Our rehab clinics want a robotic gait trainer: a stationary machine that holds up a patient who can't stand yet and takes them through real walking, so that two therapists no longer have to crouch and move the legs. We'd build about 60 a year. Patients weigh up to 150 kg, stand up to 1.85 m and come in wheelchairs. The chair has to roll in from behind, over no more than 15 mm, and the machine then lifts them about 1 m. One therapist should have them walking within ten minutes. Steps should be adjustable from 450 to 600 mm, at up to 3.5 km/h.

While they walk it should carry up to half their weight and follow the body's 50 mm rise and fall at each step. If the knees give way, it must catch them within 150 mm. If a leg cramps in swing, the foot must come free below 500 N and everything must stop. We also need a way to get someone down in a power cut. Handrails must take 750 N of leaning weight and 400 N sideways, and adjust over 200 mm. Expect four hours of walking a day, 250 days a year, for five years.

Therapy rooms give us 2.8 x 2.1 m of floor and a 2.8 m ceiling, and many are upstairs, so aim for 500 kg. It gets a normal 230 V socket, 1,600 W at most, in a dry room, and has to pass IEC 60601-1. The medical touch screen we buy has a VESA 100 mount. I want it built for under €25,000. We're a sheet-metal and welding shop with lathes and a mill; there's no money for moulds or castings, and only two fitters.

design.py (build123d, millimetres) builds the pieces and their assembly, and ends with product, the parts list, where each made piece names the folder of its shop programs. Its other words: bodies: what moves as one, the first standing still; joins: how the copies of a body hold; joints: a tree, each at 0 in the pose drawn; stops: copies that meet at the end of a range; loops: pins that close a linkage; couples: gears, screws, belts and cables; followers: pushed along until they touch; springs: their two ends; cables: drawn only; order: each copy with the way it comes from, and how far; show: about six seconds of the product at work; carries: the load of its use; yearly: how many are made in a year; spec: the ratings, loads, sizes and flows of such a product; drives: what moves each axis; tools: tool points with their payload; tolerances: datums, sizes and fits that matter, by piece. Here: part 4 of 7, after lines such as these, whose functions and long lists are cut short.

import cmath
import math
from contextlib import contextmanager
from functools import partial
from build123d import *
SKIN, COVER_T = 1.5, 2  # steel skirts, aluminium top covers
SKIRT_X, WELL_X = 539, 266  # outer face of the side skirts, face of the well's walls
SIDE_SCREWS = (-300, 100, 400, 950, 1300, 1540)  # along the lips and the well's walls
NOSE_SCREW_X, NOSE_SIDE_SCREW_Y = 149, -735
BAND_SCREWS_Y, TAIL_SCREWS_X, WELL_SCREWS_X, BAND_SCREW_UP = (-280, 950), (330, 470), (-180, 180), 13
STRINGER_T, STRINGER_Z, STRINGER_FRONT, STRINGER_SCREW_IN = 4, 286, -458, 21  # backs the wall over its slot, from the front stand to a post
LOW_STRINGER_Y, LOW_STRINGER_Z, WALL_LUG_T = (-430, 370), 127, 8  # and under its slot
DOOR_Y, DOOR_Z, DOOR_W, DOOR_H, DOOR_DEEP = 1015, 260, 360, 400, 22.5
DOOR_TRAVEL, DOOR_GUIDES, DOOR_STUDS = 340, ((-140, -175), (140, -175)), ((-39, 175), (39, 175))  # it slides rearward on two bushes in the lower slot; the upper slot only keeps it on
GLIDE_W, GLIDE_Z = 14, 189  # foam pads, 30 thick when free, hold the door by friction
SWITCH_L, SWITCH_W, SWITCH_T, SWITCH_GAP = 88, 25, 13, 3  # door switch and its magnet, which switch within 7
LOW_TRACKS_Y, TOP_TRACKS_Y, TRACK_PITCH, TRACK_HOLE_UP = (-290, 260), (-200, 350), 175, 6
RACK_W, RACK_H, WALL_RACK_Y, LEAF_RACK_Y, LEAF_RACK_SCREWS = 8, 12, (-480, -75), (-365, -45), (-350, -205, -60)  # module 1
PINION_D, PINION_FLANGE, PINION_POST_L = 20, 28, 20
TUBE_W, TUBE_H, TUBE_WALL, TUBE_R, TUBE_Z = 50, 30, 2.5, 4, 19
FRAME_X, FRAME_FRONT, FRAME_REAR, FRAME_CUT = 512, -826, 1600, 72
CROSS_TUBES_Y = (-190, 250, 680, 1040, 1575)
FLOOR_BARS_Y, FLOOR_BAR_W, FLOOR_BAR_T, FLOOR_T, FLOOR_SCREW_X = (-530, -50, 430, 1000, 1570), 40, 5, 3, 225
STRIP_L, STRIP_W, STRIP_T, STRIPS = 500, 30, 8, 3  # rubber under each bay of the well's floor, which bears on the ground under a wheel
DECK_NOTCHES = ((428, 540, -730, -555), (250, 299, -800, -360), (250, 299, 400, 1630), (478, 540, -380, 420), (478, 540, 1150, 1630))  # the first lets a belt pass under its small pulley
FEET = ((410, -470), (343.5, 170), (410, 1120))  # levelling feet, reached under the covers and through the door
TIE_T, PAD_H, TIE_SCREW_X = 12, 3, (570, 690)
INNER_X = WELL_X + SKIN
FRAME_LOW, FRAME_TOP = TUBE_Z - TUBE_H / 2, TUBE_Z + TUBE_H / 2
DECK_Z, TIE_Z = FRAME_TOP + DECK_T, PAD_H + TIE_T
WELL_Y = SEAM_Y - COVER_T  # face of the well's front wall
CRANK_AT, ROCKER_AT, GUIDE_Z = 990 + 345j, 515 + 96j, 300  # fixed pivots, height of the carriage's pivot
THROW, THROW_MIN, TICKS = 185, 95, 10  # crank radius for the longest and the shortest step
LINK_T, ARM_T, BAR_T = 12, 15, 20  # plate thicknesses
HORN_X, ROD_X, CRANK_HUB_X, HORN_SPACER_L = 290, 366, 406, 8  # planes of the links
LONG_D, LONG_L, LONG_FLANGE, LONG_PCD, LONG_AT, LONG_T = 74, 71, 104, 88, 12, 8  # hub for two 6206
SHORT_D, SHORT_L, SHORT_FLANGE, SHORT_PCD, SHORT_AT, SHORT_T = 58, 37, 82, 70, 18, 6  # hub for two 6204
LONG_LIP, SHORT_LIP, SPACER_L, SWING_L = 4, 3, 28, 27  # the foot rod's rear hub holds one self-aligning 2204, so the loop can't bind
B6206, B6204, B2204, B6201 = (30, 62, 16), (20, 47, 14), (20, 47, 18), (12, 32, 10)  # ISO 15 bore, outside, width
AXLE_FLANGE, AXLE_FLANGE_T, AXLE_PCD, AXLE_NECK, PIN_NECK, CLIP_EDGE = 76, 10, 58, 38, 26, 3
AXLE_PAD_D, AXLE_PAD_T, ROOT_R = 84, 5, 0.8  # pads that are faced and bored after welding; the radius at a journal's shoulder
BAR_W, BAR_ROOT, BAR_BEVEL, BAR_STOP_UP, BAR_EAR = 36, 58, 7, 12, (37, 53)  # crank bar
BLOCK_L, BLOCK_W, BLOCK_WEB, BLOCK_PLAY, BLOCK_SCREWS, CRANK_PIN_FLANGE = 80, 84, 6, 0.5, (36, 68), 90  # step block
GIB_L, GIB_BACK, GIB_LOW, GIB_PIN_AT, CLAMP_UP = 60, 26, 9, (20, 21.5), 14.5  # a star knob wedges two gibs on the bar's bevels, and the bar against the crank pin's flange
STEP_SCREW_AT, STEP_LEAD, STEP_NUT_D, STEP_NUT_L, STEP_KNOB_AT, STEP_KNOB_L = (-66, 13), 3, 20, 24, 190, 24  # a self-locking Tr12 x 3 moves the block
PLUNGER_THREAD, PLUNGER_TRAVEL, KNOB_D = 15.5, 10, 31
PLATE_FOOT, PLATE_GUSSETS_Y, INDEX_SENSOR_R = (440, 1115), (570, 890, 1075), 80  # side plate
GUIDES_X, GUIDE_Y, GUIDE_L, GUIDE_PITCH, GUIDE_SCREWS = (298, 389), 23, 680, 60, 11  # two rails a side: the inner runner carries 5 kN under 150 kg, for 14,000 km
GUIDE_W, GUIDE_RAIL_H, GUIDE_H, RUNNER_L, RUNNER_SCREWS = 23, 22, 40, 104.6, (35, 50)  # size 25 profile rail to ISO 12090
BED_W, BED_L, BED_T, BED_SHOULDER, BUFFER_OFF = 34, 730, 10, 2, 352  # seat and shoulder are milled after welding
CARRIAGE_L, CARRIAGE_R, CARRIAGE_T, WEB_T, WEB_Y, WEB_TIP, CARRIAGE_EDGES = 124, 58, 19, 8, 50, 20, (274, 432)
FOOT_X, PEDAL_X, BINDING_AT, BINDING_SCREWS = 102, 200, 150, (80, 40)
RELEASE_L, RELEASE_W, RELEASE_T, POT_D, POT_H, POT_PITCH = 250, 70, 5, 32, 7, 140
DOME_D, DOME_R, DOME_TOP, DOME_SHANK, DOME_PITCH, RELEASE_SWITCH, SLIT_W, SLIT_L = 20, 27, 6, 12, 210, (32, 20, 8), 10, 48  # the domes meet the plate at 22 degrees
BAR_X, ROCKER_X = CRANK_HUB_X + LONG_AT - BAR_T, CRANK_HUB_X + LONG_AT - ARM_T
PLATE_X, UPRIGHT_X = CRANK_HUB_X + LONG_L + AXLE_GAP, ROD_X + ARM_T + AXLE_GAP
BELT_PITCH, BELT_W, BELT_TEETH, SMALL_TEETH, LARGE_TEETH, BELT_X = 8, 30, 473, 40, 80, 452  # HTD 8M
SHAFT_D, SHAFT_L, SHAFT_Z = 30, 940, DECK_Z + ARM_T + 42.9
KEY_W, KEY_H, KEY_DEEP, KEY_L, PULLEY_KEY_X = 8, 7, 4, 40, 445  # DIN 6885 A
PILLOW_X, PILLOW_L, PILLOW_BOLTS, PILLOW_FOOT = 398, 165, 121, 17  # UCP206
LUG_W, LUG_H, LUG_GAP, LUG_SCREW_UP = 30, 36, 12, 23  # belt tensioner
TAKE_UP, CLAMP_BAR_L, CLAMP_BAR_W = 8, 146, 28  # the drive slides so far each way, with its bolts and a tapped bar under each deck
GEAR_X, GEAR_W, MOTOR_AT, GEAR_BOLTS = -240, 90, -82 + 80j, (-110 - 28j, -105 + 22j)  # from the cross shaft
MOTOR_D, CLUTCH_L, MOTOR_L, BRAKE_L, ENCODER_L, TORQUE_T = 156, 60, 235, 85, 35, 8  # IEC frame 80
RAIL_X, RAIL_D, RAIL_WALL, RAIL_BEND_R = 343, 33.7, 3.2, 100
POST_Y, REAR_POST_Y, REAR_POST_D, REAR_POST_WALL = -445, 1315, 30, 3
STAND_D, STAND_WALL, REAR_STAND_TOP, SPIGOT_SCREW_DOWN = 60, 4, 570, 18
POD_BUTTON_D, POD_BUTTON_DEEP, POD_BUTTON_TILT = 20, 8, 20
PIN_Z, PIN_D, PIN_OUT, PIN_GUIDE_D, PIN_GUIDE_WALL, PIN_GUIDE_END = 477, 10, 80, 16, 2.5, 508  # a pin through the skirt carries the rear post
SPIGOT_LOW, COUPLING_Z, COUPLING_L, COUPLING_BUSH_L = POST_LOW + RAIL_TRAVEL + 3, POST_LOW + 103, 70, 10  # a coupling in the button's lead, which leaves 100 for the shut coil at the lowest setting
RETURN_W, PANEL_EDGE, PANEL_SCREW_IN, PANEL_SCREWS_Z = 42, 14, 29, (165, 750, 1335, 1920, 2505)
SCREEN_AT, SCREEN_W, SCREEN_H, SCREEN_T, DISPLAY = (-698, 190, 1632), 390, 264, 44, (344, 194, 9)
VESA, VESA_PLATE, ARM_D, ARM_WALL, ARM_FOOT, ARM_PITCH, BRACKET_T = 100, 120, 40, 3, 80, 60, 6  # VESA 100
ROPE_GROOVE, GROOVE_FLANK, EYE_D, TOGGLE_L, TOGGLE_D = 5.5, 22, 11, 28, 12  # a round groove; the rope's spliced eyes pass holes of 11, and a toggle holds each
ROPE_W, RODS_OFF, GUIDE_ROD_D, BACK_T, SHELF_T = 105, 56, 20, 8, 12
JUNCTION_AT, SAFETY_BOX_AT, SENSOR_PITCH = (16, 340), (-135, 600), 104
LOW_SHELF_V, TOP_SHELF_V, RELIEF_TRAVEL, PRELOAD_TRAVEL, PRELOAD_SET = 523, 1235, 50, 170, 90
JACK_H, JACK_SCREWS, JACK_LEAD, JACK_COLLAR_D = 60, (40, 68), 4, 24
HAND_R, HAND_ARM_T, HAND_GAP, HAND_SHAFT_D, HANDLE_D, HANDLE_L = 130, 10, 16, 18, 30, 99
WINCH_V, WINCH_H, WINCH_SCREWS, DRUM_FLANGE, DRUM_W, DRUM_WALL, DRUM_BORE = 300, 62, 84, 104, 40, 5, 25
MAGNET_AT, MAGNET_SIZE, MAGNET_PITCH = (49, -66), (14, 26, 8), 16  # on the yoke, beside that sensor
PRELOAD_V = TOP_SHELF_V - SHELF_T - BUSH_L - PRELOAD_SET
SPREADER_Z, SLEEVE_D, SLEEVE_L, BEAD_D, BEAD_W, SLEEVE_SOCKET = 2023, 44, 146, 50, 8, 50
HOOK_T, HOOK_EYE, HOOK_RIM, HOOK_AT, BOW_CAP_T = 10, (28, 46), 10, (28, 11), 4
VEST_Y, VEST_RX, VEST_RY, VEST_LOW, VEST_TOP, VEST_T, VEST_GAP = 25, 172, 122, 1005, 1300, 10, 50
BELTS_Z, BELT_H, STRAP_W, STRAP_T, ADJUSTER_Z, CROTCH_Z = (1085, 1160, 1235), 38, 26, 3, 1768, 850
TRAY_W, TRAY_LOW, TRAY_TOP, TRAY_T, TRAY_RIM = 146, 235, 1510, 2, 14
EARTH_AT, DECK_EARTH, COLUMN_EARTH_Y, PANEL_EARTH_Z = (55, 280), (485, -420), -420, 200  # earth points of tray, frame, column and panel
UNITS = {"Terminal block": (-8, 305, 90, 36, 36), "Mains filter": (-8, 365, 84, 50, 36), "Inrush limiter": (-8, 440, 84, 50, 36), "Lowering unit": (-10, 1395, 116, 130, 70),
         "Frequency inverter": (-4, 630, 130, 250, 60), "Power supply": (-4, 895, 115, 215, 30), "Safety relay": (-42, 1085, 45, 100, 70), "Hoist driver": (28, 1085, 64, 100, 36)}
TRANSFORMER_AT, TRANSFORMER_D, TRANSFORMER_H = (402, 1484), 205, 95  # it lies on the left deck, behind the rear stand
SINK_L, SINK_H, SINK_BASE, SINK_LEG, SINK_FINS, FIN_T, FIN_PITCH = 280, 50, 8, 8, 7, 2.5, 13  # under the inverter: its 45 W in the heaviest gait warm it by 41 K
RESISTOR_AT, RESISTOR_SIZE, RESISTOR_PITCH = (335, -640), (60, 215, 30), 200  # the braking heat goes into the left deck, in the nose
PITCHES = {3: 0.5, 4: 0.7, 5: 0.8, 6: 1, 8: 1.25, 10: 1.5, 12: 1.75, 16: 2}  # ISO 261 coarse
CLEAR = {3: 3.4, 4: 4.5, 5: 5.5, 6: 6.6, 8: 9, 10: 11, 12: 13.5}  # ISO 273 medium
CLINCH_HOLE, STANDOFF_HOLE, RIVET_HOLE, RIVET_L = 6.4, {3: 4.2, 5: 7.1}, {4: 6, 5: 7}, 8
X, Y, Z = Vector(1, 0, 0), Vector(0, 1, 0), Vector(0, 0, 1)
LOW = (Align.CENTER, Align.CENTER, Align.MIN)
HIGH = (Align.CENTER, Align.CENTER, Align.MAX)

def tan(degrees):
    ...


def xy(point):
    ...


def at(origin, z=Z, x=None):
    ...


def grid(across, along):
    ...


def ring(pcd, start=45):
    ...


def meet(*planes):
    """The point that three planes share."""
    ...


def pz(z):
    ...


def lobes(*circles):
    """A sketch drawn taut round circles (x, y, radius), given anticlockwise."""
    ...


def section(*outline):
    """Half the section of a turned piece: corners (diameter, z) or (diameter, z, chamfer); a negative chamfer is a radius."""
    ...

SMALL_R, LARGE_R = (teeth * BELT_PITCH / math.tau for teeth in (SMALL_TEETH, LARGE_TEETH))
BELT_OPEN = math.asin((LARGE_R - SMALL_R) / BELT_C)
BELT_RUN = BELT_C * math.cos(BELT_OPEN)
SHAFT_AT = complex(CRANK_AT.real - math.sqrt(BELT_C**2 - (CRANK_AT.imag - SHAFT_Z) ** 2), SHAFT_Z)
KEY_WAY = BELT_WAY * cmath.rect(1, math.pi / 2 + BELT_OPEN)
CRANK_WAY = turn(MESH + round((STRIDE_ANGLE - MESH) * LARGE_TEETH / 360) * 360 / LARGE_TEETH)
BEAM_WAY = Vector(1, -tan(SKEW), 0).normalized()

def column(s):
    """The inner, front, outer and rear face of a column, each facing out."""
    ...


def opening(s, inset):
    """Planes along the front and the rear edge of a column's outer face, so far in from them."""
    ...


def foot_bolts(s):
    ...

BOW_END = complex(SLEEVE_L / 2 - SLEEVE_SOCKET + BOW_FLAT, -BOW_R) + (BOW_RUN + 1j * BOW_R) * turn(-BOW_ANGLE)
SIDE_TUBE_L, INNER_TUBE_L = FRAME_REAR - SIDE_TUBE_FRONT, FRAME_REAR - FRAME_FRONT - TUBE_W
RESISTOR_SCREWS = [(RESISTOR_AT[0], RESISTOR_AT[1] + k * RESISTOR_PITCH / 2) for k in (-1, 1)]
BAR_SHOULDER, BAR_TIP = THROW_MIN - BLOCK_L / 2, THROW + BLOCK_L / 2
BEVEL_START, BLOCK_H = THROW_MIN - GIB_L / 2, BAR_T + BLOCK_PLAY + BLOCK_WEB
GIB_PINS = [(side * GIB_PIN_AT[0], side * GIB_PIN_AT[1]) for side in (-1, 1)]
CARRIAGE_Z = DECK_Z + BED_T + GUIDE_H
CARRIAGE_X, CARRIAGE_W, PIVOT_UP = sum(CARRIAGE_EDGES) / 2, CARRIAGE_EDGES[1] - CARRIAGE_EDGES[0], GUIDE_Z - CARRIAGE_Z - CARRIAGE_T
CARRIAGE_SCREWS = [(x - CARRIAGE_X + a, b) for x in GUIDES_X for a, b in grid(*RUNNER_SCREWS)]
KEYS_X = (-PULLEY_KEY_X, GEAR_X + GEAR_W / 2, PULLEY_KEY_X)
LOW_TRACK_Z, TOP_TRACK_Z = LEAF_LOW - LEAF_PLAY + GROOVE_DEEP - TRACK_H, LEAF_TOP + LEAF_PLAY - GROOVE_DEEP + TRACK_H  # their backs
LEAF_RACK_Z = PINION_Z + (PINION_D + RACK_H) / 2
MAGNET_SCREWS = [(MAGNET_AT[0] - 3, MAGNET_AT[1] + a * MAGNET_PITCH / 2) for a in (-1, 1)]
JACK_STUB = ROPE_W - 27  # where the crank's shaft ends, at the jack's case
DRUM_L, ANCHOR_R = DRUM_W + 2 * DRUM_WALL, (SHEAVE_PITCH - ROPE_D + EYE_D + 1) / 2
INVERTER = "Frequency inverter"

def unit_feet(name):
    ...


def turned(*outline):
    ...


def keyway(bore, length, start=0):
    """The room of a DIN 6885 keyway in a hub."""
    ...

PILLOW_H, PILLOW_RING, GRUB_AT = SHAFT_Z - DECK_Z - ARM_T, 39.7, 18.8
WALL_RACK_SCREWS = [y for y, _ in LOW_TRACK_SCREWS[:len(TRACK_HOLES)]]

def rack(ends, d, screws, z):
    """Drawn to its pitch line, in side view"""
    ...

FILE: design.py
def make_wall_rack():
    return rack(WALL_RACK_Y, 4, WALL_RACK_SCREWS, LOW_TRACK_Z + TRACK_HOLE_UP)


def make_leaf_rack():
    return rack(LEAF_RACK_Y, 3, LEAF_RACK_SCREWS, LEAF_RACK_Z)


def make_pinion():
    bore, pitch = STANDOFF_HOLE[3] + 0.1, PINION_D - 0.2
    return turned((bore, 0), (pitch, 0), (pitch, RACK_W), (PINION_FLANGE, RACK_W), (PINION_FLANGE, RACK_W + 2.5), (bore, RACK_W + 2.5))


def make_pot_magnet():
    return turned((0, -POT_H), (POT_D, -POT_H, 0.5), (POT_D, 0), (0, 0))


def make_release_switch():
    with BuildPart() as part:
        with BuildSketch():
            RectangleRounded(*RELEASE_SWITCH[:2], 2)
        extrude(amount=-RELEASE_SWITCH[2])
    return part.part


def make_door_glide():
    with BuildPart() as part:
        Box(SWITCH_L, GLIDE_W, DOOR_DEEP - SKIN + 0.8, align=LOW)
    return part.part


def make_door_switch():
    with BuildPart() as part:
        with BuildSketch():
            RectangleRounded(SWITCH_L, SWITCH_W, 2)
            with GridLocations(DOOR_STUDS[1][0] - DOOR_STUDS[0][0], 0, 2, 1):
                Circle(CLEAR[5] / 2, mode=Mode.SUBTRACT)
        extrude(amount=SWITCH_T)
    return part.part


RAIL_PIN_L = SKIRT_X - RAIL_X + STAND_D / 2 + 14


def make_rail_pin():
    return turned((0, -RAIL_PIN_L), (2, -RAIL_PIN_L), (PIN_D - 0.06, 13 - RAIL_PIN_L), (PIN_D - 0.06, 0), (18, 0), (14, 6), (14, 10), (25, 14), (25, 22, 2.5), (0, 22))


def make_handle():
    return turned((0, -HAND_ARM_T), (10, -HAND_ARM_T), (10, 0), (HANDLE_D - 6, 0), (HANDLE_D - 6, 6), (HANDLE_D, 16), (HANDLE_D, HANDLE_L, 3), (0, HANDLE_L))


def make_plunger_body():
    with BuildPart() as part:
        with BuildSketch():
            RegularPolygon(9.5, 6, major_radius=False)
        extrude(amount=5)
        Cylinder(8, PLUNGER_THREAD, align=HIGH)
        Hole(5)
    return part.part


def make_plunger_knob():
    tip = -PLUNGER_THREAD - 8
    return turned((0, tip), (9.96, tip, 0.8), (9.96, 5), (18, 5), (18, 10), (KNOB_D, 14), (KNOB_D, 22, 2.5), (8, 23), (8, 22), (0, 22))


# ---- Belts and drives

BELT_LAND, BELT_BACK, BELT_TIP = 0.69, 1.75, 3.85  # from the pitch line
LARGE_BOSS, LARGE_RIM, PULLEY_GRUB_AT = 9, 34, -24
PULLEY_FLANGE_T, PULLEY_FLANGE_UP = 1.5, 3  # both pulleys have flanges, as the belt's runs are long


def on_belt(s, depth):
    """A point so far along the belt from the top of the small pulley, and so deep under the pitch line."""
    s, wrap = s % (BELT_TEETH * BELT_PITCH), LARGE_R * (math.pi + 2 * BELT_OPEN)
    under = KEY_WAY * cmath.rect(1, -wrap / LARGE_R)
    if s < BELT_RUN:
        return SHAFT_AT + KEY_WAY * (SMALL_R - depth - 1j * s)
    if s < BELT_RUN + wrap:
        return CRANK_AT + KEY_WAY * cmath.rect(LARGE_R - depth, (BELT_RUN - s) / LARGE_R)
    if s < 2 * BELT_RUN + wrap:
        return CRANK_AT + under * (LARGE_R - depth - 1j * (s - BELT_RUN - wrap))
    return SHAFT_AT + under * cmath.rect(SMALL_R - depth, (2 * BELT_RUN + wrap - s) / SMALL_R)


def make_belt():
    tooth = ((-2.9, BELT_LAND), (-1.5, BELT_TIP), (1.5, BELT_TIP), (2.9, BELT_LAND))
    inside = Wire.make_polygon([xy(on_belt(k * BELT_PITCH + s, depth)) for k in range(BELT_TEETH) for s, depth in tooth])
    back = lobes((*xy(SHAFT_AT), SMALL_R + BELT_BACK), (*xy(CRANK_AT), LARGE_R + BELT_BACK))
    with BuildPart() as part:
        extrude(Face(back.outer_wire(), [inside]), amount=BELT_W, dir=Z)
    return part.part


def toothed(teeth):
    r = teeth * BELT_PITCH / math.tau
    groove = ((-3.1, BELT_LAND), (-1.8, BELT_TIP + 0.3), (1.8, BELT_TIP + 0.3), (3.1, BELT_LAND))
    return Face(Wire.make_polygon([xy(cmath.rect(r - depth, (k * BELT_PITCH + s) / r)) for k in range(teeth) for s, depth in groove]))


def make_small_pulley():
    half = LARGE_RIM / 2
    with BuildPart() as part:
        extrude(toothed(SMALL_TEETH), amount=half, both=True)
        with Locations((0, 0, -half - PULLEY_FLANGE_T / 2), (0, 0, half + PULLEY_FLANGE_T / 2)):
            Cylinder(SMALL_R + PULLEY_FLANGE_UP, PULLEY_FLANGE_T)
        Cylinder(SHAFT_D, 5.3 - PULLEY_GRUB_AT, align=HIGH)
        Hole(SHAFT_D / 2)
        add(keyway(SHAFT_D, 4 * half, -2 * half), mode=Mode.SUBTRACT)
        with Locations(at((0, 0, PULLEY_GRUB_AT), Y)):
            Cylinder(4, SHAFT_D, align=LOW, mode=Mode.SUBTRACT)
    return part.part


def make_large_pulley():
    with BuildPart() as part:
        extrude(Pos(0, 0, LARGE_BOSS) * toothed(LARGE_TEETH), amount=LARGE_RIM)
        Cylinder(LARGE_R - 12, LARGE_BOSS + LARGE_RIM - 8, align=LOW, mode=Mode.SUBTRACT)
        with BuildSketch(Plane.XY.offset(LARGE_BOSS - PULLEY_FLANGE_T), Plane.XY.offset(LARGE_BOSS + LARGE_RIM)):
            Circle(LARGE_R + PULLEY_FLANGE_UP)
            Circle(LARGE_R - 12, mode=Mode.SUBTRACT)
        extrude(amount=PULLEY_FLANGE_T)
        Cylinder(LONG_FLANGE / 2 + 3, LARGE_BOSS + LARGE_RIM, align=LOW)
        Hole(LONG_D / 2 + 0.03)
        with Locations([at((x, y, 0), -Z) for x, y in ring(LONG_PCD)]):
            Hole(4, 16)
        with Locations((INDEX_SENSOR_R, 0)):
            Hole(7)  # the index sensor sees this hole
    return part.part


HOLLOW_D, TERMINAL_BOX = 45, (84, 26, 90)


def make_geared_motor():
    """x rearward and y up from the cross shaft, z along it."""
    with BuildPart() as part:
        with BuildSketch():
            add(lobes((0, 0, 56), (*xy(MOTOR_AT), MOTOR_D / 2 + 3), (*xy(GEAR_BOLTS[0]), 17)))
            Circle(HOLLOW_D / 2, mode=Mode.SUBTRACT)
        extrude(amount=GEAR_W)
        with Locations([at((*xy(bolt), 0), -Z) for bolt in GEAR_BOLTS]):
            Hole(5, 20)
        brake, encoder = MOTOR_L + BRAKE_L, MOTOR_L + BRAKE_L + ENCODER_L
        body = turned((0, 0), (MOTOR_D, 0), (MOTOR_D, 14), (MOTOR_D - 24, 14), (MOTOR_D - 24, MOTOR_L - 10), (MOTOR_D, MOTOR_L - 10), (MOTOR_D, brake, 12), (58, brake), (58, encoder, 2), (0, encoder))
        with Locations((*xy(MOTOR_AT), GEAR_W)):
            add(turned((0, 0), (MOTOR_D, 0), (MOTOR_D, 10), (MOTOR_D - 36, 10), (MOTOR_D - 36, CLUTCH_L - 10), (MOTOR_D, CLUTCH_L - 10), (MOTOR_D, CLUTCH_L, 1), (0, CLUTCH_L)))  # the clutch's bell
        with Locations((*xy(MOTOR_AT), GEAR_W + CLUTCH_L)):
            add(body)
            with PolarLocations(MOTOR_D / 2 - 8, 20):
                Box(14, 3, MOTOR_L, align=LOW)  # cooling ribs
            with Locations((0, -MOTOR_D / 2 - TERMINAL_BOX[1] / 2 + 10, 40)):
                Box(TERMINAL_BOX[0], TERMINAL_BOX[1] + 20, TERMINAL_BOX[2], align=LOW)
    return part.part


def make_hollow_shaft():
    with BuildPart() as part:
        revolve(section((SHAFT_D, -3), (HOLLOW_D + 6, -3), (HOLLOW_D + 6, 0), (HOLLOW_D, 0), (HOLLOW_D, GEAR_W), (HOLLOW_D + 6, GEAR_W), (HOLLOW_D + 6, GEAR_W + 3), (SHAFT_D, GEAR_W + 3)), Axis.Z)
        add(keyway(SHAFT_D, GEAR_W + 6, -3), mode=Mode.SUBTRACT)
    return part.part


WINCH_CASE, WINCH_MOTOR, WINCH_MOTOR_D, WINCH_MOTOR_L = 108, (-40, 42), 78, 185


def make_winch_motor():
    with BuildPart() as part:
        with BuildSketch():
            RectangleRounded(WINCH_CASE, WINCH_CASE + 10, 12)
        extrude(amount=WINCH_H)
        with Locations(at((WINCH_MOTOR[0], WINCH_CASE / 2, WINCH_MOTOR[1]), Y)):
            add(turned((0, 0), (36, 0), (36, 8), (WINCH_MOTOR_D, 8, 2), (WINCH_MOTOR_D, WINCH_MOTOR_L - 45), (WINCH_MOTOR_D - 8, WINCH_MOTOR_L - 45), (WINCH_MOTOR_D - 8, WINCH_MOTOR_L, 3), (0, WINCH_MOTOR_L)))
        with Locations((0, 0, WINCH_H)):
            Hole(15, WINCH_H - 10)
        with Locations([at((x, y, 0), -Z) for x, y in grid(WINCH_SCREWS, WINCH_SCREWS)]):
            Hole(4, 14)
    return part.part


DRUM_AT = WINCH_H + 1
WINCH_SHAFT_L = DRUM_AT + DRUM_L - 0.5


def make_winch_shaft():
    seat = DRUM_BORE - 0.04  # f7
    with BuildPart() as part:
        revolve(section((0, 10), (30, 10), (30, DRUM_AT), (seat, DRUM_AT), (seat, WINCH_SHAFT_L, 0.8), (10, WINCH_SHAFT_L), (10, WINCH_SHAFT_L - 22), (0, WINCH_SHAFT_L - 22)), Axis.Z)
        with BuildSketch(Plane(origin=(DRUM_BORE / 2 - KEY_DEEP, 0, DRUM_AT + DRUM_L / 2), x_dir=Z, z_dir=X)):
            SlotOverall(KEY_L, KEY_W - 0.04)  # its key, h9
        extrude(amount=KEY_H)
    return part.part


JACK_CASE, JACK_FOOT, JACK_SCREW_L = 2 * (ROPE_W - JACK_STUB), 8, 275
JACK_COLLAR_AT = TOP_SHELF_V + JACK_H - PRELOAD_V - ARM_T + PRELOAD_TRAVEL - PRELOAD_SET


def make_jack_case():
    """Stands on z = 0, with its input toward +y."""
    with BuildPart() as part:
        with BuildSketch():
            RectangleRounded(JACK_CASE, JACK_SCREWS[1] + 14, 5)
            with Locations(grid(*JACK_SCREWS)):
                Circle(CLEAR[6] / 2, mode=Mode.SUBTRACT)
        extrude(amount=JACK_FOOT)
        Box(JACK_CASE, JACK_CASE, JACK_H, align=LOW)
        Hole(8.05)
        with Locations(at((0, 0, JACK_H / 2), Y)):
            Cylinder(7, JACK_CASE, align=LOW, mode=Mode.SUBTRACT)
    return part.part


def make_jack_input():
    with BuildPart() as part:
        revolve(section((0, 8.2), (14, 8.2), (14, JACK_CASE / 2), (10, JACK_CASE / 2), (10, JACK_CASE / 2 + 22, 0.5), (0, JACK_CASE / 2 + 22)), Axis.Z)
        with Locations((4, 0, JACK_CASE / 2 + 4)):
            Box(2, 10, 20, align=(Align.MIN, Align.CENTER, Align.MIN), mode=Mode.SUBTRACT)  # flat for the set screw
    return part.part

def make_jack_screw():
    """Tr16 x 4. At the highest preload the collar on its free end meets the case, so it can't be wound out of its nut."""
    return turned((0, -32), (12, -32, 1), (12, 0), (16, 0), (16, JACK_COLLAR_AT), (JACK_COLLAR_D, JACK_COLLAR_AT), (JACK_COLLAR_D, JACK_SCREW_L, 1), (0, JACK_SCREW_L))


def make_load_pin():
    return turned((0, -55), (12, -55, 1), (12, 0), (20, 0), (20, 14, 1), (0, 14))


def lugged_box(wide, high):
    with BuildPart() as part:
        Box(wide, SENSOR_PITCH + 16, 4, align=LOW)
        Box(wide, SENSOR_PITCH - 14, high, align=LOW)
        with GridLocations(0, SENSOR_PITCH, 1, 2):
            Hole(CLEAR[4] / 2)
    return part.part


def make_travel_sensor():
    return lugged_box(18, 14)


def make_junction_box():
    return lugged_box(34, 30)


def make_safety_box():
    return lugged_box(34, 30)


def make_position_magnet():
    with BuildPart() as part:
        Box(*MAGNET_SIZE, align=LOW)
        with Locations([(x - MAGNET_AT[0], y - MAGNET_AT[1]) for x, y in MAGNET_SCREWS]):
            Hole(CLEAR[4] / 2)
    return part.part


def make_rope_toggle():
    half = ((0, TOGGLE_L / 2), (TOGGLE_D, TOGGLE_L / 2, 1), (TOGGLE_D, TOGGLE_L / 2 - 5), (TOGGLE_D - 4, TOGGLE_L / 2 - 9))
    return turned(*half, *[(d, -z, *edge) for d, z, *edge in half[::-1]])


# ---- Harness and bindings

def band(points, width, thickness, across=X):
    """Webbing or padding, in straight runs from point to point."""
    runs = []
    for a, b in zip(points, points[1:]):
        way = (Vector(b) - Vector(a)).normalized()
        frame = Plane(origin=Vector(a) - way * thickness / 2, x_dir=across - way * across.dot(way), z_dir=way)
        runs.append(frame.location * Pos(-width / 2, -thickness / 2, 0) * Solid.make_box(width, thickness, (Vector(b) - Vector(a)).length + thickness))
    return runs


def on_vest(x, side, z, out=0):
    return Vector(x, VEST_Y + side * ((VEST_RY + out) * math.sqrt(1 - (x / (VEST_RX + out)) ** 2)), z)


EYE_X = BOW_END.real + HOOK_AT[0]
LOOP_W, LOOP_Z = 20, SPREADER_Z + BOW_END.imag + HOOK_AT[1] - HOOK_EYE[1] / 2 + 3.1


def make_harness():
    with BuildPart() as part:
        with BuildSketch(Plane.XY.offset(VEST_LOW)):
            with Locations((0, VEST_Y)):
                Ellipse(VEST_RX, VEST_RY)
                Ellipse(VEST_RX - VEST_T, VEST_RY - VEST_T, mode=Mode.SUBTRACT)
        extrude(amount=VEST_TOP - VEST_LOW)
        with BuildSketch(Plane.XZ):
            with Locations((0, (VEST_LOW + VEST_TOP) / 2)):
                Rectangle(VEST_RX, VEST_TOP - VEST_LOW + 1)
                with GridLocations(VEST_GAP + 2 * VEST_RX, 0, 2, 1):
                    RectangleRounded(2 * VEST_RX, VEST_TOP - VEST_LOW + 2, 40, mode=Mode.SUBTRACT)
        extrude(amount=VEST_RY, mode=Mode.SUBTRACT)  # open down the front
        with BuildSketch(Plane.YZ):
            with Locations((VEST_Y, VEST_TOP + 25), (VEST_Y, VEST_LOW - 35)):
                Circle(62)
        extrude(amount=2 * VEST_RX, both=True, mode=Mode.SUBTRACT)  # under the arms and over the hips
        for z in BELTS_Z:
            with BuildSketch(Plane.XY.offset(z - BELT_H / 2)):
                with Locations((0, VEST_Y)):
                    Ellipse(VEST_RX + STRAP_T, VEST_RY + STRAP_T)
                    Ellipse(VEST_RX - 1, VEST_RY - 1, mode=Mode.SUBTRACT)
            extrude(amount=BELT_H)
            with Locations(on_vest(0, -1, z, 5)):
                Box(78, 14, BELT_H + 8)  # buckle
            add(band([on_vest(-38, -1, z, 9), on_vest(-130, -1, z, 12), Vector(-VEST_RX - 32, VEST_Y - 52, z - 22)], BELT_H - 4, STRAP_T, Z))  # its tail
        for s in (-1, 1):
            eye, fork = Vector(s * EYE_X, 0, LOOP_Z), Vector(s * (EYE_X - 8), 0, ADJUSTER_Z)
            with Locations(eye + Z * STRAP_T):
                Box(LOOP_W, HOOK_T + 2 + 2 * STRAP_T, 50, align=HIGH)
            with Locations(eye):
                Box(LOOP_W, HOOK_T + 2, 32, align=HIGH, mode=Mode.SUBTRACT)  # the loop that hangs in the hook
            add(band([eye - Z * 46, fork], STRAP_W + 4, 12))
            with Locations(fork):
                Box(46, 26, 34)  # adjuster
            for side in (-1, 1):
                chest, shoulder = on_vest(s * 108, side, VEST_TOP - 30, 1), Vector(s * 172, VEST_Y + side * 88, 1560)
                add(band([fork + Y * side * 7, shoulder, chest], STRAP_W, STRAP_T + 1))
                add(band([shoulder + (shoulder - chest) * 0.02 - Y * side * 6, chest - Y * side * 6], 66, 12))  # shoulder pad
                hip, groin = on_vest(s * 118, side, VEST_LOW + 35, 1), Vector(s * 22, VEST_Y + side * 72, CROTCH_Z + 40)
                add(band([hip, groin], 32, STRAP_T + 1))
            with Locations(at(on_vest(s * 72, -1, VEST_LOW + 32, 6), (s * 0.32, -1, 0), (1, s * 0.32, s * 0.3))):
                Box(54, 34, 18)  # leg strap's buckle
            add(band([on_vest(s * 112, -1, VEST_LOW + 22, 2), on_vest(s * 165, -1, VEST_LOW - 45, 22)], 22, STRAP_T))  # its tail
        with BuildSketch(Plane.YZ):
            with Locations((VEST_Y, CROTCH_Z + 62)):
                Ellipse(82, 62)
                Ellipse(70, 50, mode=Mode.SUBTRACT)
                Rectangle(170, 70, align=(Align.CENTER, Align.MIN), mode=Mode.SUBTRACT)
        extrude(amount=42, both=True)  # crotch pad
    return part.part


BINDING_T, BINDING_W, BINDING_TOE, BINDING_HEEL, BINDING_BACK = 6, 124, -135, 78, 165


def make_binding():
    """x toward the heel, z up from the tread."""
    r, wall = BINDING_W / 2, 6
    with BuildPart() as part:
        with BuildSketch():
            add(lobes((BINDING_TOE, r, 0), (BINDING_TOE, -r, 0), (BINDING_HEEL, 0, r)))
        extrude(amount=BINDING_BACK)
        with BuildSketch(Plane.XY.offset(BINDING_T)):
            add(lobes((BINDING_TOE - 1, r - wall, 0), (BINDING_TOE - 1, wall - r, 0), (BINDING_HEEL, 0, r - wall)))
        extrude(amount=BINDING_BACK, mode=Mode.SUBTRACT)
        with BuildSketch(Plane.XZ):
            Polygon((BINDING_TOE - 2, 14), (BINDING_TOE + 40, 34), (10, 34), (BINDING_HEEL - 8, 85), (BINDING_HEEL + 22, BINDING_BACK + 1), (BINDING_TOE - 2, BINDING_BACK + 1), align=None)
        extrude(amount=r + 1, both=True, mode=Mode.SUBTRACT)  # side rails, heel cup and high back
        for x, z, lean, rise, wide in ((BINDING_TOE + 58, 22, 8, 58, 40), (BINDING_HEEL - 22, 48, 42, 108, 52)):  # toe strap, ankle strap
            arch = Plane(origin=(x, 0, z), x_dir=Y, z_dir=(1, 0, tan(lean)))
            with BuildSketch(arch):
                Ellipse(r + 2, rise)
                Ellipse(r - wall + 1, rise - 12, mode=Mode.SUBTRACT)
                Rectangle(3 * r, 2 * rise, align=(Align.CENTER, Align.MAX), mode=Mode.SUBTRACT)
            extrude(amount=wide / 2, both=True)
            with Locations([arch.location * Pos(a * 0.72 * r, 0.72 * rise, 0) * Rot(0, 0, -a * 52) for a in (-1, 1)]):
                Box(38, 12, 24)  # ratchet and buckle
        with Locations(grid(*BINDING_SCREWS)):
            Cylinder(CLEAR[6] / 2, BINDING_T, align=LOW, mode=Mode.SUBTRACT)
    return part.part


# ---- Bought electrics

BAR_H, DISPLAY_T, PANE_ROOM = 24, 1.5, 1.5


def make_screen_case():
    """The front lies in z = 0, the case behind it."""
    with BuildPart() as part:
        with BuildSketch():
            RectangleRounded(SCREEN_W, SCREEN_H, 10)
        extrude(amount=-16)
        with BuildSketch(Plane.XY.offset(-16)):
            RectangleRounded(SCREEN_W - 8, SCREEN_H - 8, 20)
        extrude(amount=16 - SCREEN_T, taper=35)
        add(make_key_bar(), mode=Mode.SUBTRACT)
        with Locations((0, DISPLAY[2])):
            Box(DISPLAY[0] + 2 * PANE_ROOM, DISPLAY[1] + 2 * PANE_ROOM, DISPLAY_T, align=HIGH, mode=Mode.SUBTRACT)
        with Locations((0, SCREEN_H / 2 - 12)):
            Hole(3, 1.5)  # camera
        with Locations([at((x, y, -SCREEN_T), -Z) for x, y in grid(VESA, VESA)]):
            Hole(2, 10)  # VESA 100
    return part.part


def make_display():
    with BuildPart() as part:
        with Locations((0, DISPLAY[2])):
            Box(*DISPLAY[:2], DISPLAY_T, align=HIGH)
    return part.part


def make_key_bar():
    with BuildPart() as part:
        with BuildSketch():
            RectangleRounded(SCREEN_W - 4, SCREEN_H - 4, 8)
            with Locations((0, 2 + BAR_H - SCREEN_H / 2)):
                Rectangle(SCREEN_W, SCREEN_H, align=(Align.CENTER, Align.MIN), mode=Mode.SUBTRACT)
        extrude(amount=-DISPLAY_T)
        with Locations((98, 2 + BAR_H / 2 - SCREEN_H / 2)), GridLocations(21, 0, 7, 1):
            Cylinder(6, 0.8, align=LOW)
    return part.part


def make_stop_body():
    return turned((0, -47), (20, -47), (20, -13), (22, -13), (22, 0), (29.5, 0), (29.5, 11, 1), (20, 11), (20, 4), (0, 4))


def make_stop_head():
    return turned((0, 9), (19.9, 9), (19.9, 24), (40, 26), (40, 36, 2), (22, 39), (0, 39))


def make_push_button(d):
    return turned((0, -30), (d - 3, -30), (d - 3, -14), (d, -14), (d, 0), (d + 3, 0), (d + 3, 2.2, 0.8), (d - 3, 2.2), (d - 3, 1.4), (d - 4, 1.4), (d - 4, 2.2), (0, 2.2))


def make_rail_button():
    return turned((0, -POD_BUTTON_DEEP), (POD_BUTTON_D - 0.1, -POD_BUTTON_DEEP, 0.5), (POD_BUTTON_D - 0.1, 1.5, 1), (0, 2))


def make_mains_switch():
    with BuildPart() as part:
        revolve(section((0, -40), (20, -40), (20, -13), (22, -13), (22, 0), (29.5, 0), (29.5, 11, 1), (0, 11)), Axis.Z)
        Box(8, 28, 27, align=LOW)
    return part.part


def make_gland():
    with BuildPart() as part:
        with BuildSketch():
            RegularPolygon(9.5, 6, major_radius=False)
        extrude(amount=3.5)
        revolve(section((0, -8), (16, -8), (16, 0), (15.2, 0), (15.2, 5.5), (21.2, 5.5), (21.2, 25, 3), (0, 25)), Axis.Z)
        Hole(4)
    return part.part


def make_earth_lug():
    with BuildPart() as part:
        with BuildSketch():
            add(lobes((0, 0, 5), (0, -10, 2)))
            Circle(2.65, mode=Mode.SUBTRACT)
        extrude(amount=0.8)
        with Locations(at((0, -7, 2.4), -Y)):
            Cylinder(2.2, 7, align=LOW)
    return part.part


def make_mains_plug():
    return turned((0, 0), (24, 0, 2), (24, 45), (12, 62), (0, 62))


def make_light_barrier():
    return turned((0, -36), (12, -36), (12, 0), (16, 0), (16, 3, 1), (0, 3))


def make_index_sensor():
    return turned((0, -40), (12, -40, 0.5), (12, 0, 0.5), (0, 0))


def make_lead_coupling():
    return turned((0, 0), (7, 0), (10, 10), (10, 28), (11, 28), (11, 42), (10, 42), (10, 60), (7, COUPLING_L), (0, COUPLING_L))


def make_coupling_bush():
    """It grips the coupling, and its rim is squeezed in the post's bore."""
    rim = RAIL_D - 2 * RAIL_WALL + 0.8
    return turned((9.6, 0), (rim, 0), (rim, COUPLING_BUSH_L, 2), (9.6, COUPLING_BUSH_L))


def make_transformer():
    return turned((CLEAR[8], 0), (TRANSFORMER_D, 0, 2), (TRANSFORMER_D, TRANSFORMER_H, -14), (40, TRANSFORMER_H, -8), (40, 20), (CLEAR[8], 20))


def make_brake_resistor():
    wide, long, high = RESISTOR_SIZE
    with BuildPart() as part:
        Box(wide, long, 3, align=LOW)
        Box(wide, 2 * RESISTOR_PITCH - long - 4, high, align=LOW)
        with GridLocations(0, RESISTOR_PITCH, 1, 2):
            Hole(CLEAR[5] / 2)
    return part.part


def make_heat_sink():
    """Its base is on top, so fins and tray form upright channels. The legs are tapped from both ends."""
    u, v, wide, *_ = UNITS[INVERTER]
    feet = [(a - u, b - v) for a, b in unit_feet(INVERTER)]
    with BuildPart() as part:
        with Locations((0, 0, SINK_H)):
            Box(wide, SINK_L, SINK_BASE, align=HIGH)
            with GridLocations(2 * feet[-1][0], 0, 2, 1):
                Box(SINK_LEG, SINK_L, SINK_H, align=HIGH)
            with GridLocations(FIN_PITCH, 0, SINK_FINS, 1):
                Box(FIN_T, SINK_L, SINK_H - 2, align=HIGH)
        with Locations([at((x, y, z), way) for x, y in feet for z, way in ((0, -Z), (SINK_H, Z))]):
            Hole(2, 10)
    return part.part


def make_unit(name):
    """A unit on the tray, with a lug for each screw and a recess for the terminals at its lower end."""
    u, v, w, length, high = UNITS[name]
    with BuildPart() as part:
        with BuildSketch():
            RectangleRounded(w, length, 3)
        extrude(amount=high)
        with Locations((0, -length / 2, high)):
            Box(w - 12, 24, 16, mode=Mode.SUBTRACT)
        with BuildSketch():
            with Locations([(a - u, b - v) for a, b in unit_feet(name)]):
                Rectangle(15, 15)
                Circle(CLEAR[4] / 2, mode=Mode.SUBTRACT)
        extrude(amount=TRAY_T)
    return part.part


# ---- Where each copy stands, what it moves with, and the order of assembly

places, bodies, joins, order = {}, {"frame": []}, [], []
joints, loops, couples, followers, stops, springs, drives, tools = [], [], [], [], [], [], [], []
benches = [order]
FLIP, HERE = Rot(180, 0, 0), Location()
STEPS_SET = {"left step screw": 0, "right step screw": 0}  # the step blocks stay clamped while it walks
SIDES, PORTAL = ((1, "left"), (-1, "right")), ((-1, "Hoist"), (1, "Control"))


def xyz(vector):
    return [round(c, 4) for c in Vector(vector)]


def up(place):
    return place.z_axis.direction


def put(name, place=HERE, body="frame", **joined):
    places.setdefault(name, []).append(place)
    copy = f"{name}-{len(places[name])}"
    bodies.setdefault(body, []).append(copy)
    for kind, others in joined.items():
        joins.extend([copy, other, kind] for other in ([others] if isinstance(others, str) else others))
    return copy


def step(copies, way, travel, **more):
    """A step of the order. Without a travel, the way is a list of moves from the place outward."""
    moves = {"from": xyz(way), "travel": travel} if travel else {"path": [xyz(move) for move in way]}
    benches[-1].append({"put": copies} | (moves | more if benches[-1] else {}))


def fit(name, place=HERE, body="frame", way=None, travel=60, **joined):
    """One copy, which comes from the side that its z points to unless a way is given."""
    copy = put(name, place, body, **joined)
    step([copy], way or up(place), travel)
    return copy


def fit_all(name, spots, body="frame", travel=None, sense=1, **joined):
    """Screws and the like, each along its own axis. Those that come from one side share a step."""
    copies, ways = [put(name, spot, body, **joined) for spot in spots], [xyz(up(spot) * sense) for spot in spots]
    for k, way in enumerate(ways):
        if way not in ways[:k]:
            step([copy for copy, other in zip(copies, ways) if other == way], way, travel or int(name.split("x")[-1]) + 4)
    return copies


def fit_inside(name, spots, s, travel=None):
    """Screws in a column, which come through its service opening."""
    for spot in spots:
        start = spot.position + up(spot) * (travel or int(name.split("x")[-1]) + 16)
        middle = sum((meet(column(s)[2], edge, pz(start.Z)) for edge in opening(s, RETURN_W)), Vector()) / 2
        step([put(name, spot)], [start - spot.position, middle - start, BEAM_WAY * s * 60], 0)


@contextmanager
def group(name, way, travel=0):
    benches.append([])
    yield
    order.append({"group": name, "steps": benches.pop()})
    step(["@" + name], way, travel)


def joint(name, kind, on, moves, point, axis, **more):
    joints.append({"name": name, "type": kind, "on": on, "moves": moves, "at": xyz(point), "axis": xyz(axis), **more})


def spread(place, points, z=0):
    return [place * Pos(x, y, z) for x, y in points]


def under(spots, depth):
    """The same places seen from the far side, so deep behind them."""
    return [spot * Pos(0, 0, -depth) * FLIP for spot in spots]


def raised(spots, height):
    return [spot * Pos(0, 0, height) for spot in spots]


def handed(s, spots):
    return [at((s * spot.position.X, spot.position.Y, spot.position.Z), (s * up(spot).X, up(spot).Y, up(spot).Z)) for spot in spots]


def plate(s, x, t, point=0j, way=1 + 0j):
    """A plate drawn in side view that lies from x to x + t off the middle."""
    return at((x if s > 0 else -x - t, *xy(point)), X, (0, *xy(way)))


def axial(s, x, point, way=1 + 0j, sense=1):
    """A turned piece across the machine, pointing outward or, with sense -1, inward."""
    return at((s * x, *xy(point)), X * s * sense, (0, *xy(way)))


def fit_rivet_nuts(d, spots, host):
    fit_all(f"Rivet nut M{d}", spots, travel=RIVET_L + 3, press=host)


def fit_earth(place, t, host):
    """A stud of its own through a sheet, whose coat is masked round it."""
    fit("Earth stud", place, way=-up(place), travel=15, press=host)
    for name, height in EARTH_STACK:
        fit(name, place * Pos(0, 0, t + height), travel=15)


EARTH_STACK = (("Serrated washer M5", 0), ("Earth lug", 0.6), ("Nut M5", 1.4))


def weld_frame():
    def level(name, x, y, across, **joined):
        return fit(name, at((x, y, TUBE_Z), across.cross(Y) if across.X and not across.Y else Z, across), way=Z, **joined)

    with group("base frame", Z, 100):
        nose, inner, tie = level("Nose tube", 0, FRAME_FRONT + TUBE_W / 2, -Y), {}, {}
        nuts = {nose: [at((x, FRAME_FRONT, TUBE_Z), -Y) for x in (-NOSE_SCREW_X, NOSE_SCREW_X)]}
        for s, _ in SIDES:
            way = Vector(s, -1, 0).normalized()
            middle = Vector(s * (FRAME_X - FRAME_CUT / 2), FRAME_FRONT + FRAME_CUT / 2, 0) - way * TUBE_W / 2
            corner = level("Corner tube", middle.X, middle.Y, way, weld=nose)
            side = level("Side tube", s * (FRAME_X - TUBE_W / 2), FRAME_REAR - SIDE_TUBE_L / 2, X * s, weld=corner)
            inner[s] = level("Inner tube", s * (INNER_X + TUBE_W / 2), FRAME_REAR - INNER_TUBE_L / 2, X * -s, weld=nose)
            nuts |= {corner: [at(middle + way * TUBE_W / 2 + Z * TUBE_Z, way)], side: [axial(s, FRAME_X, complex(y, TUBE_Z)) for y in (NOSE_SIDE_SCREW_Y, *SIDE_SCREWS)],
                     inner[s]: [axial(s, INNER_X, complex(y, TUBE_Z), sense=-1) for y in SIDE_SCREWS]}
            for y in CROSS_TUBES_Y:
                level("Cross tube", s * (INNER_X + FRAME_X) / 2, y, Y, weld=[side, inner[s]])
            bearer = level("Cross tube", s * (INNER_X + FRAME_X) / 2, REAR_POST_Y, Y, weld=[side, inner[s]])  # under the handrail's rear stand
            tie[s] = fit("Control tie plate" if s > 0 else "Hoist tie plate", Pos(0, 0, PAD_H), way=X * s, weld=side)
            deck = fit("Deck", at((0, 0, FRAME_TOP if s > 0 else DECK_Z), Z * s, X * s), way=Z, weld=[side, inner[s], bearer])
            for x in GUIDES_X:
                fit("Rail bed", at((s * x, GUIDE_Y, DECK_Z), Z, X * s), weld=deck)
            fit("Bearing pad", Pos(s * PILLOW_X, SHAFT_AT.real, DECK_Z), weld=deck)
            fit("Tension lug", at((s * PILLOW_X, LUG_Y + LINK_T, DECK_Z), -Y, X), way=Z, weld=deck)
            upright = fit("Side plate", plate(s, PLATE_X, LINK_T), way=Z, weld=deck)
            for point in (CRANK_AT, ROCKER_AT):
                fit("Axle pad", axial(s, PLATE_X + LINK_T, point), weld=upright)
            for y in PLATE_GUSSETS_Y:
                fit("Gusset", at((s * PLATE_X, y - s * LINK_T / 2, DECK_Z), Y * s, X * -s), way=X * -s, weld=[deck, upright])
            stand = fit("Front stand", at((s * RAIL_X, POST_Y, DECK_Z), Z, X * -s), weld=deck)
            fit("Stand gusset", at((s * (RAIL_X + STAND_D / 2), POST_Y + s * LINK_T / 2, DECK_Z), Y * -s, X * s), way=Z, weld=[deck, stand])
            fit("Wall lug", at((s * RAIL_X, POST_Y, STRINGER_Z - WALL_LUG_T), Z, X * -s), way=X * -s, travel=20, weld=stand)
        well = level("Well tube", 0, WELL_Y - SKIN - TUBE_W / 2, Y, weld=inner.values())
        fit("Torque bracket", plate(1, GEAR_X - TORQUE_T, TORQUE_T), way=Z, weld=[nose, well])
        for y in FLOOR_BARS_Y:
            fit("Floor bar", Pos(0, y, FRAME_LOW), way=-Z, travel=20, weld=inner.values())
        for host, spots in (nuts | {well: [at((x, WELL_Y - SKIN, TUBE_Z), Y) for x in WELL_SCREWS_X]}).items():
            fit_rivet_nuts(5, spots, host)
        for s, _ in SIDES:
            bolts = foot_bolts(s)
            for one, other in ((0, 1), (4, 5)):
                fit("Rubber pad", Pos((Vector(bolts[one]) + Vector(bolts[other])) / 2 + Z * PAD_H), way=-Z, travel=10, glue=tie[s])
            fit_all("Levelling foot", [Pos(s * x, y, 0) for x, y in FEET], travel=60, sense=-1)
            fit_all("Nut M10", [Pos(s * x, y, DECK_Z) for x, y in FEET], travel=20)
    floor = FRAME_LOW + FLOOR_BAR_T
    with group("well floor", Z, 60):
        sheet = fit("Well floor", Pos(0, 0, floor))
        fit_all("Floor strip", [Pos(0, a + (b - a) * (k + 1) / (STRIPS + 1), floor) for a, b in zip(FLOOR_BARS_Y, FLOOR_BARS_Y[1:]) for k in range(STRIPS)], travel=10, sense=-1, glue=sheet)
    for name, height in (*EARTH_STACK[:2], ("Screw M5x6", EARTH_STACK[2][1])):
        fit(name, Pos(*DECK_EARTH, DECK_Z + height), travel=15)
    fit_all("Countersunk screw M4x8", [Pos(s * FLOOR_SCREW_X, y, floor + FLOOR_T) for s in (-1, 1) for y in FLOOR_BARS_Y])
    fit("Isolating transformer", transformer := Pos(*TRANSFORMER_AT, DECK_Z))
    fit_all("Screw M8x25", raised([transformer], 20), travel=TRANSFORMER_H + 10)
    fit("Brake resistor", Pos(*RESISTOR_AT, DECK_Z))  # on thermal paste
    fit_all("Button screw M5x8", [Pos(x, y, DECK_Z + 3) for x, y in RESISTOR_SCREWS])


LUG_Y = SHAFT_AT.real + PILLOW_L / 2 + LUG_GAP


def fit_gait_drive():
    body, small = "cross shaft", {}
    key = lambda x: at(Vector(x, *xy(SHAFT_AT + KEY_WAY * (SHAFT_D / 2 - KEY_DEEP))), (0, *xy(KEY_WAY)), X)
    case, pillows = axial(1, GEAR_X, SHAFT_AT), [at((s * PILLOW_X, SHAFT_AT.real, DECK_Z + ARM_T), Z, Y) for s, _ in SIDES]
    for s, _ in SIDES:  # each goes in through the belt's notch
        fit("Clamp bar", Pos(s * PILLOW_X, SHAFT_AT.real, FRAME_TOP - LINK_T), way=[X * s * (DECK_NOTCHES[0][0] - PILLOW_X + CLAMP_BAR_W / 2 + 3), Z * 60], travel=0)
    with group("gait drive", Z, 300):
        fit("Cross shaft", axial(1, 0, SHAFT_AT, KEY_WAY), body)
        fit("Key", key(KEYS_X[1]), body, travel=12)
        motor = [put("Geared motor", case), put("Hollow shaft", axial(1, GEAR_X, SHAFT_AT, KEY_WAY), body)]
        step(motor, -X, 800)
        for (s, _), pillow in zip(SIDES, pillows):
            collar, wheel = axial(s, PILLOW_X, SHAFT_AT, s + 0j), axial(s, BELT_X, SHAFT_AT, KEY_WAY)
            step([put("Pillow block", pillow), put("Pillow block ring", collar, body)], X * s, 110)
            fit_all("Set screw M6x5", [collar * at((0, SHAFT_D / 2 + 5, GRUB_AT), Y)], body)
            fit("Key", key(s * PULLEY_KEY_X), body, travel=12)
            small[s] = fit("Small pulley", wheel, body)
            fit_all("Set screw M8x16", [wheel * at((0, SHAFT_D / 2 + 16, PULLEY_GRUB_AT), Y)], body)
    bolts = [spot for pillow in pillows for spot in spread(pillow, [(a * PILLOW_BOLTS / 2, 0) for a in (-1, 1)], PILLOW_FOOT)]
    fit_all("Thick washer M12", bolts, travel=10)
    fit_all("Screw M12x55", raised(bolts, 6))
    bolts = under(spread(case, map(xy, GEAR_BOLTS)), TORQUE_T)
    fit_all("Washer M10", bolts, travel=10)
    fit_all("Screw M10x25", raised(bolts, 2))
    jacks = [at((s * PILLOW_X, LUG_Y + LINK_T, DECK_Z + LUG_SCREW_UP), Y) for s, _ in SIDES]
    fit_all("Nut M8", jacks, travel=10)
    fit_all("Set screw M8x45", raised(jacks, 45 - LINK_T - LUG_GAP))
    joint("gait", "hinge", "frame", body, (0, *xy(SHAFT_AT)), -X, after=STEPS_SET)
    drives.append({"joint": "gait", "by": motor, "rated": 100, "peak": 140, "speed": 600, "brake": True})
    return small


BEARINGS = {B6206: "6206", B6204: "6204", B2204: "2204", B6201: "6201"}
HUBS = {"Long hub": (B6206, LONG_LIP, LONG_PCD, LONG_AT + LONG_T, "Screw M8x20"), "Short hub": (B6204, SHORT_LIP, SHORT_PCD, SHORT_AT + SHORT_T, "Screw M6x16"),
        "Swing hub": (B2204, SHORT_LIP, SHORT_PCD, SHORT_AT + SHORT_T, "Screw M6x16")}


def fit_bearings(size, place, housing, body, axle_body):
    """Two ball bearings, or a self-aligning one, and their circlip, pushed into a housing whose shoulder is the place."""
    apart = SPACER_L * (size == B6206)
    rows = (0,) if size == B2204 else (0, size[2] + apart)
    for z in rows:
        spot = place * Pos(0, 0, z)
        step([put(f"Outer ring {BEARINGS[size]}", spot, body, press=housing), put(f"Inner ring {BEARINGS[size]}", spot, axle_body)], up(place), 75)
        if apart and not z:
            fit("Outer spacer", place * Pos(0, 0, size[2]), body)
            fit("Inner spacer", place * Pos(0, 0, size[2]), axle_body)
    fit(f"Bore circlip {size[1]}", place * Pos(0, 0, rows[-1] + size[2]), body, travel=12)


def fit_hub(name, place, body, axle_body, screwed=True):
    size, lip, pcd, flange, screws = HUBS[name]
    fit_bearings(size, place * Pos(0, 0, lip), fit(name, place, body, travel=80), body, axle_body)
    if screwed:
        fit_all(screws, spread(place, ring(pcd), flange), body)


def fit_stub_axle(s, x, point, body):
    place = axial(s, x + LINK_T + AXLE_PAD_T + AXLE_FLANGE_T, point, sense=-1)
    axle = fit("Stub axle", place, body, way=X * s, travel=100)
    fit_all("Button screw M8x25", under(spread(place, ring(AXLE_PCD)), 0), body)
    return axle


def fit_end_screw(place, body):
    fit("Large washer M10", place, body, travel=10)
    fit_all("Screw M10x20", raised([place], 2.5), body)


def fit_plunger(name, place, on):
    step([put("Plunger body", place, on), pin := put("Plunger knob", place, name)], up(place), 30)
    joint(name, "slide", on, name, place.position, up(place), range=[0, PLUNGER_TRAVEL])
    return pin


def fit_carriage(s, c, body):
    for x in GUIDES_X:
        guide = Pos(s * x, GUIDE_Y, DECK_Z + BED_T)
        step([put("Profile rail", guide), runner := put("Runner", Pos(s * x, c.real, DECK_Z + BED_T), body)], Z, 60)
        for k in range(GUIDE_SCREWS):
            y = (k - GUIDE_SCREWS // 2) * GUIDE_PITCH
            hidden = abs(GUIDE_Y + y - c.real) < RUNNER_L / 2 + 10
            step([put("Screw M6x20", guide * Pos(0, y, GUIDE_RAIL_H - 9))], Z, 45, **({"aside": {runner: [0, math.copysign(2 * GUIDE_PITCH, GUIDE_Y - c.real), 0]}} if hidden else {}))
        fit_all("Buffer", spread(guide, [(0, -BUFFER_OFF), (0, BUFFER_OFF)]), travel=20)
    base, top = at((s * CARRIAGE_X, c.real, CARRIAGE_Z), Z, X * s), CARRIAGE_Z + CARRIAGE_T
    with group(body, Z, 120):
        foot = fit("Carriage foot", base, body)
        upright = fit("Carriage upright", plate(s, UPRIGHT_X, LINK_T, complex(c.real, top)), body, way=Z, weld=foot)
        fit("Axle pad", axial(s, UPRIGHT_X + LINK_T, c), body, weld=upright)
        for y in (-WEB_Y, WEB_Y):
            fit("Carriage web", at((s * (UPRIGHT_X + LINK_T), c.real + y + s * WEB_T / 2, top), Y * -s, X * s), body, way=X * s, weld=[foot, upright])
    for k in (0, 4):
        fit_all("Screw M6x25", spread(base, CARRIAGE_SCREWS[k:k + 4], CARRIAGE_T), body)

def fit_crank(s, hand):
    """The step is set through the door: slacken the star knob, turn the step screw to a tick, and clamp again. The screw holds the block meanwhile."""
    crank, block, spindle, clamp = (f"{hand} {name}" for name in ("crank", "step block", "step screw", "step clamp"))
    bar_place = axial(s, BAR_X, CRANK_AT, CRANK_WAY * s)
    block_place, screw_place = bar_place * Pos(THROW, 0, 0), bar_place * at((0, *STEP_SCREW_AT), X, -Y)
    knob_place, tip = block_place * at((0, GIB_BACK + 20, CLAMP_UP), Y), bar_place * at((BAR_TIP, 0, BAR_STOP_UP), X)
    along = lambda z: screw_place * Pos(0, 0, z)
    with group(crank, X * -s, 110):
        bar = fit("Crank bar", bar_place, crank)
        fit_hub("Long hub", axial(s, CRANK_HUB_X, CRANK_AT, CRANK_WAY * s), crank, "frame", screwed=False)
        with group(block, up(bar_place), 40):
            slider = fit("Step block", block_place, block)
            fit_all("Dowel 4x12", spread(block_place, GIB_PINS, BLOCK_H - 12), block, travel=15, press=slider)
            gibs = [fit("Gib", block_place * Rot(0, 0, angle), block, way=-up(bar_place), travel=25) for angle in (0, 180)]
        pin = fit("Crank pin", block_place * FLIP, block)
        fit_all("Screw M8x35", spread(block_place, grid(*BLOCK_SCREWS), BLOCK_H), block)
        fit("Washer M8", along(BAR_EAR[1]), spindle, travel=10)
        step([screw := put("Step screw", screw_place, spindle), nut := put("Step nut", along(THROW - BLOCK_L / 2), block, press=slider)], up(screw_place), THROW)
        fit("Washer M8", along(BAR_EAR[0] - 0.1) * FLIP, spindle, travel=15)
        fit("Lock nut M8", along(BAR_EAR[0] - 1.7) * FLIP, spindle, travel=13)
        fit("Step knob", along(STEP_KNOB_AT), spindle, travel=40)
        fit_all("Set screw M4x6", [along(STEP_KNOB_AT) * at((9, 0, 5), X)], spindle)
        knob = fit("Clamp knob", knob_place, clamp, travel=25)
        stop = fit("Large washer M8", tip, crank, travel=10)
        fit_all("Button screw M8x12", raised([tip], 2), crank)
        pulley = fit("Large pulley", axial(s, CRANK_HUB_X + LONG_AT + LONG_T, CRANK_AT, CRANK_WAY * s), crank)
        fit_all("Screw M8x40", under(spread(bar_place, ring(LONG_PCD)), 0), crank)
    shortest = (THROW_MIN - THROW) * 360 / STEP_LEAD
    joint(crank, "hinge", "frame", crank, (s * (PLATE_X - LONG_L / 2), *xy(CRANK_AT)), -X)
    joint(f"{hand} step", "slide", crank, block, block_place.position, up(screw_place))
    joint(clamp, "screw", block, clamp, knob_place.position, up(knob_place), pitch=PITCHES[8], range=[0, 180], holds_by=[knob, gibs[0]])
    joint(spindle, "hinge", crank, spindle, along(BAR_EAR[1]).position, -up(screw_place), range=[shortest, 0], after={clamp: 180}, holds_by=[screw, nut])
    couples.append({"follows": f"{hand} step", "drive": spindle, "ratio": STEP_LEAD / 360, "between": [nut, screw], "unit": True})
    stops.extend([{"joint": spindle, "at": 0, "between": [slider, stop]}, {"joint": spindle, "at": shortest, "between": [slider, bar]}])
    return pin, pulley
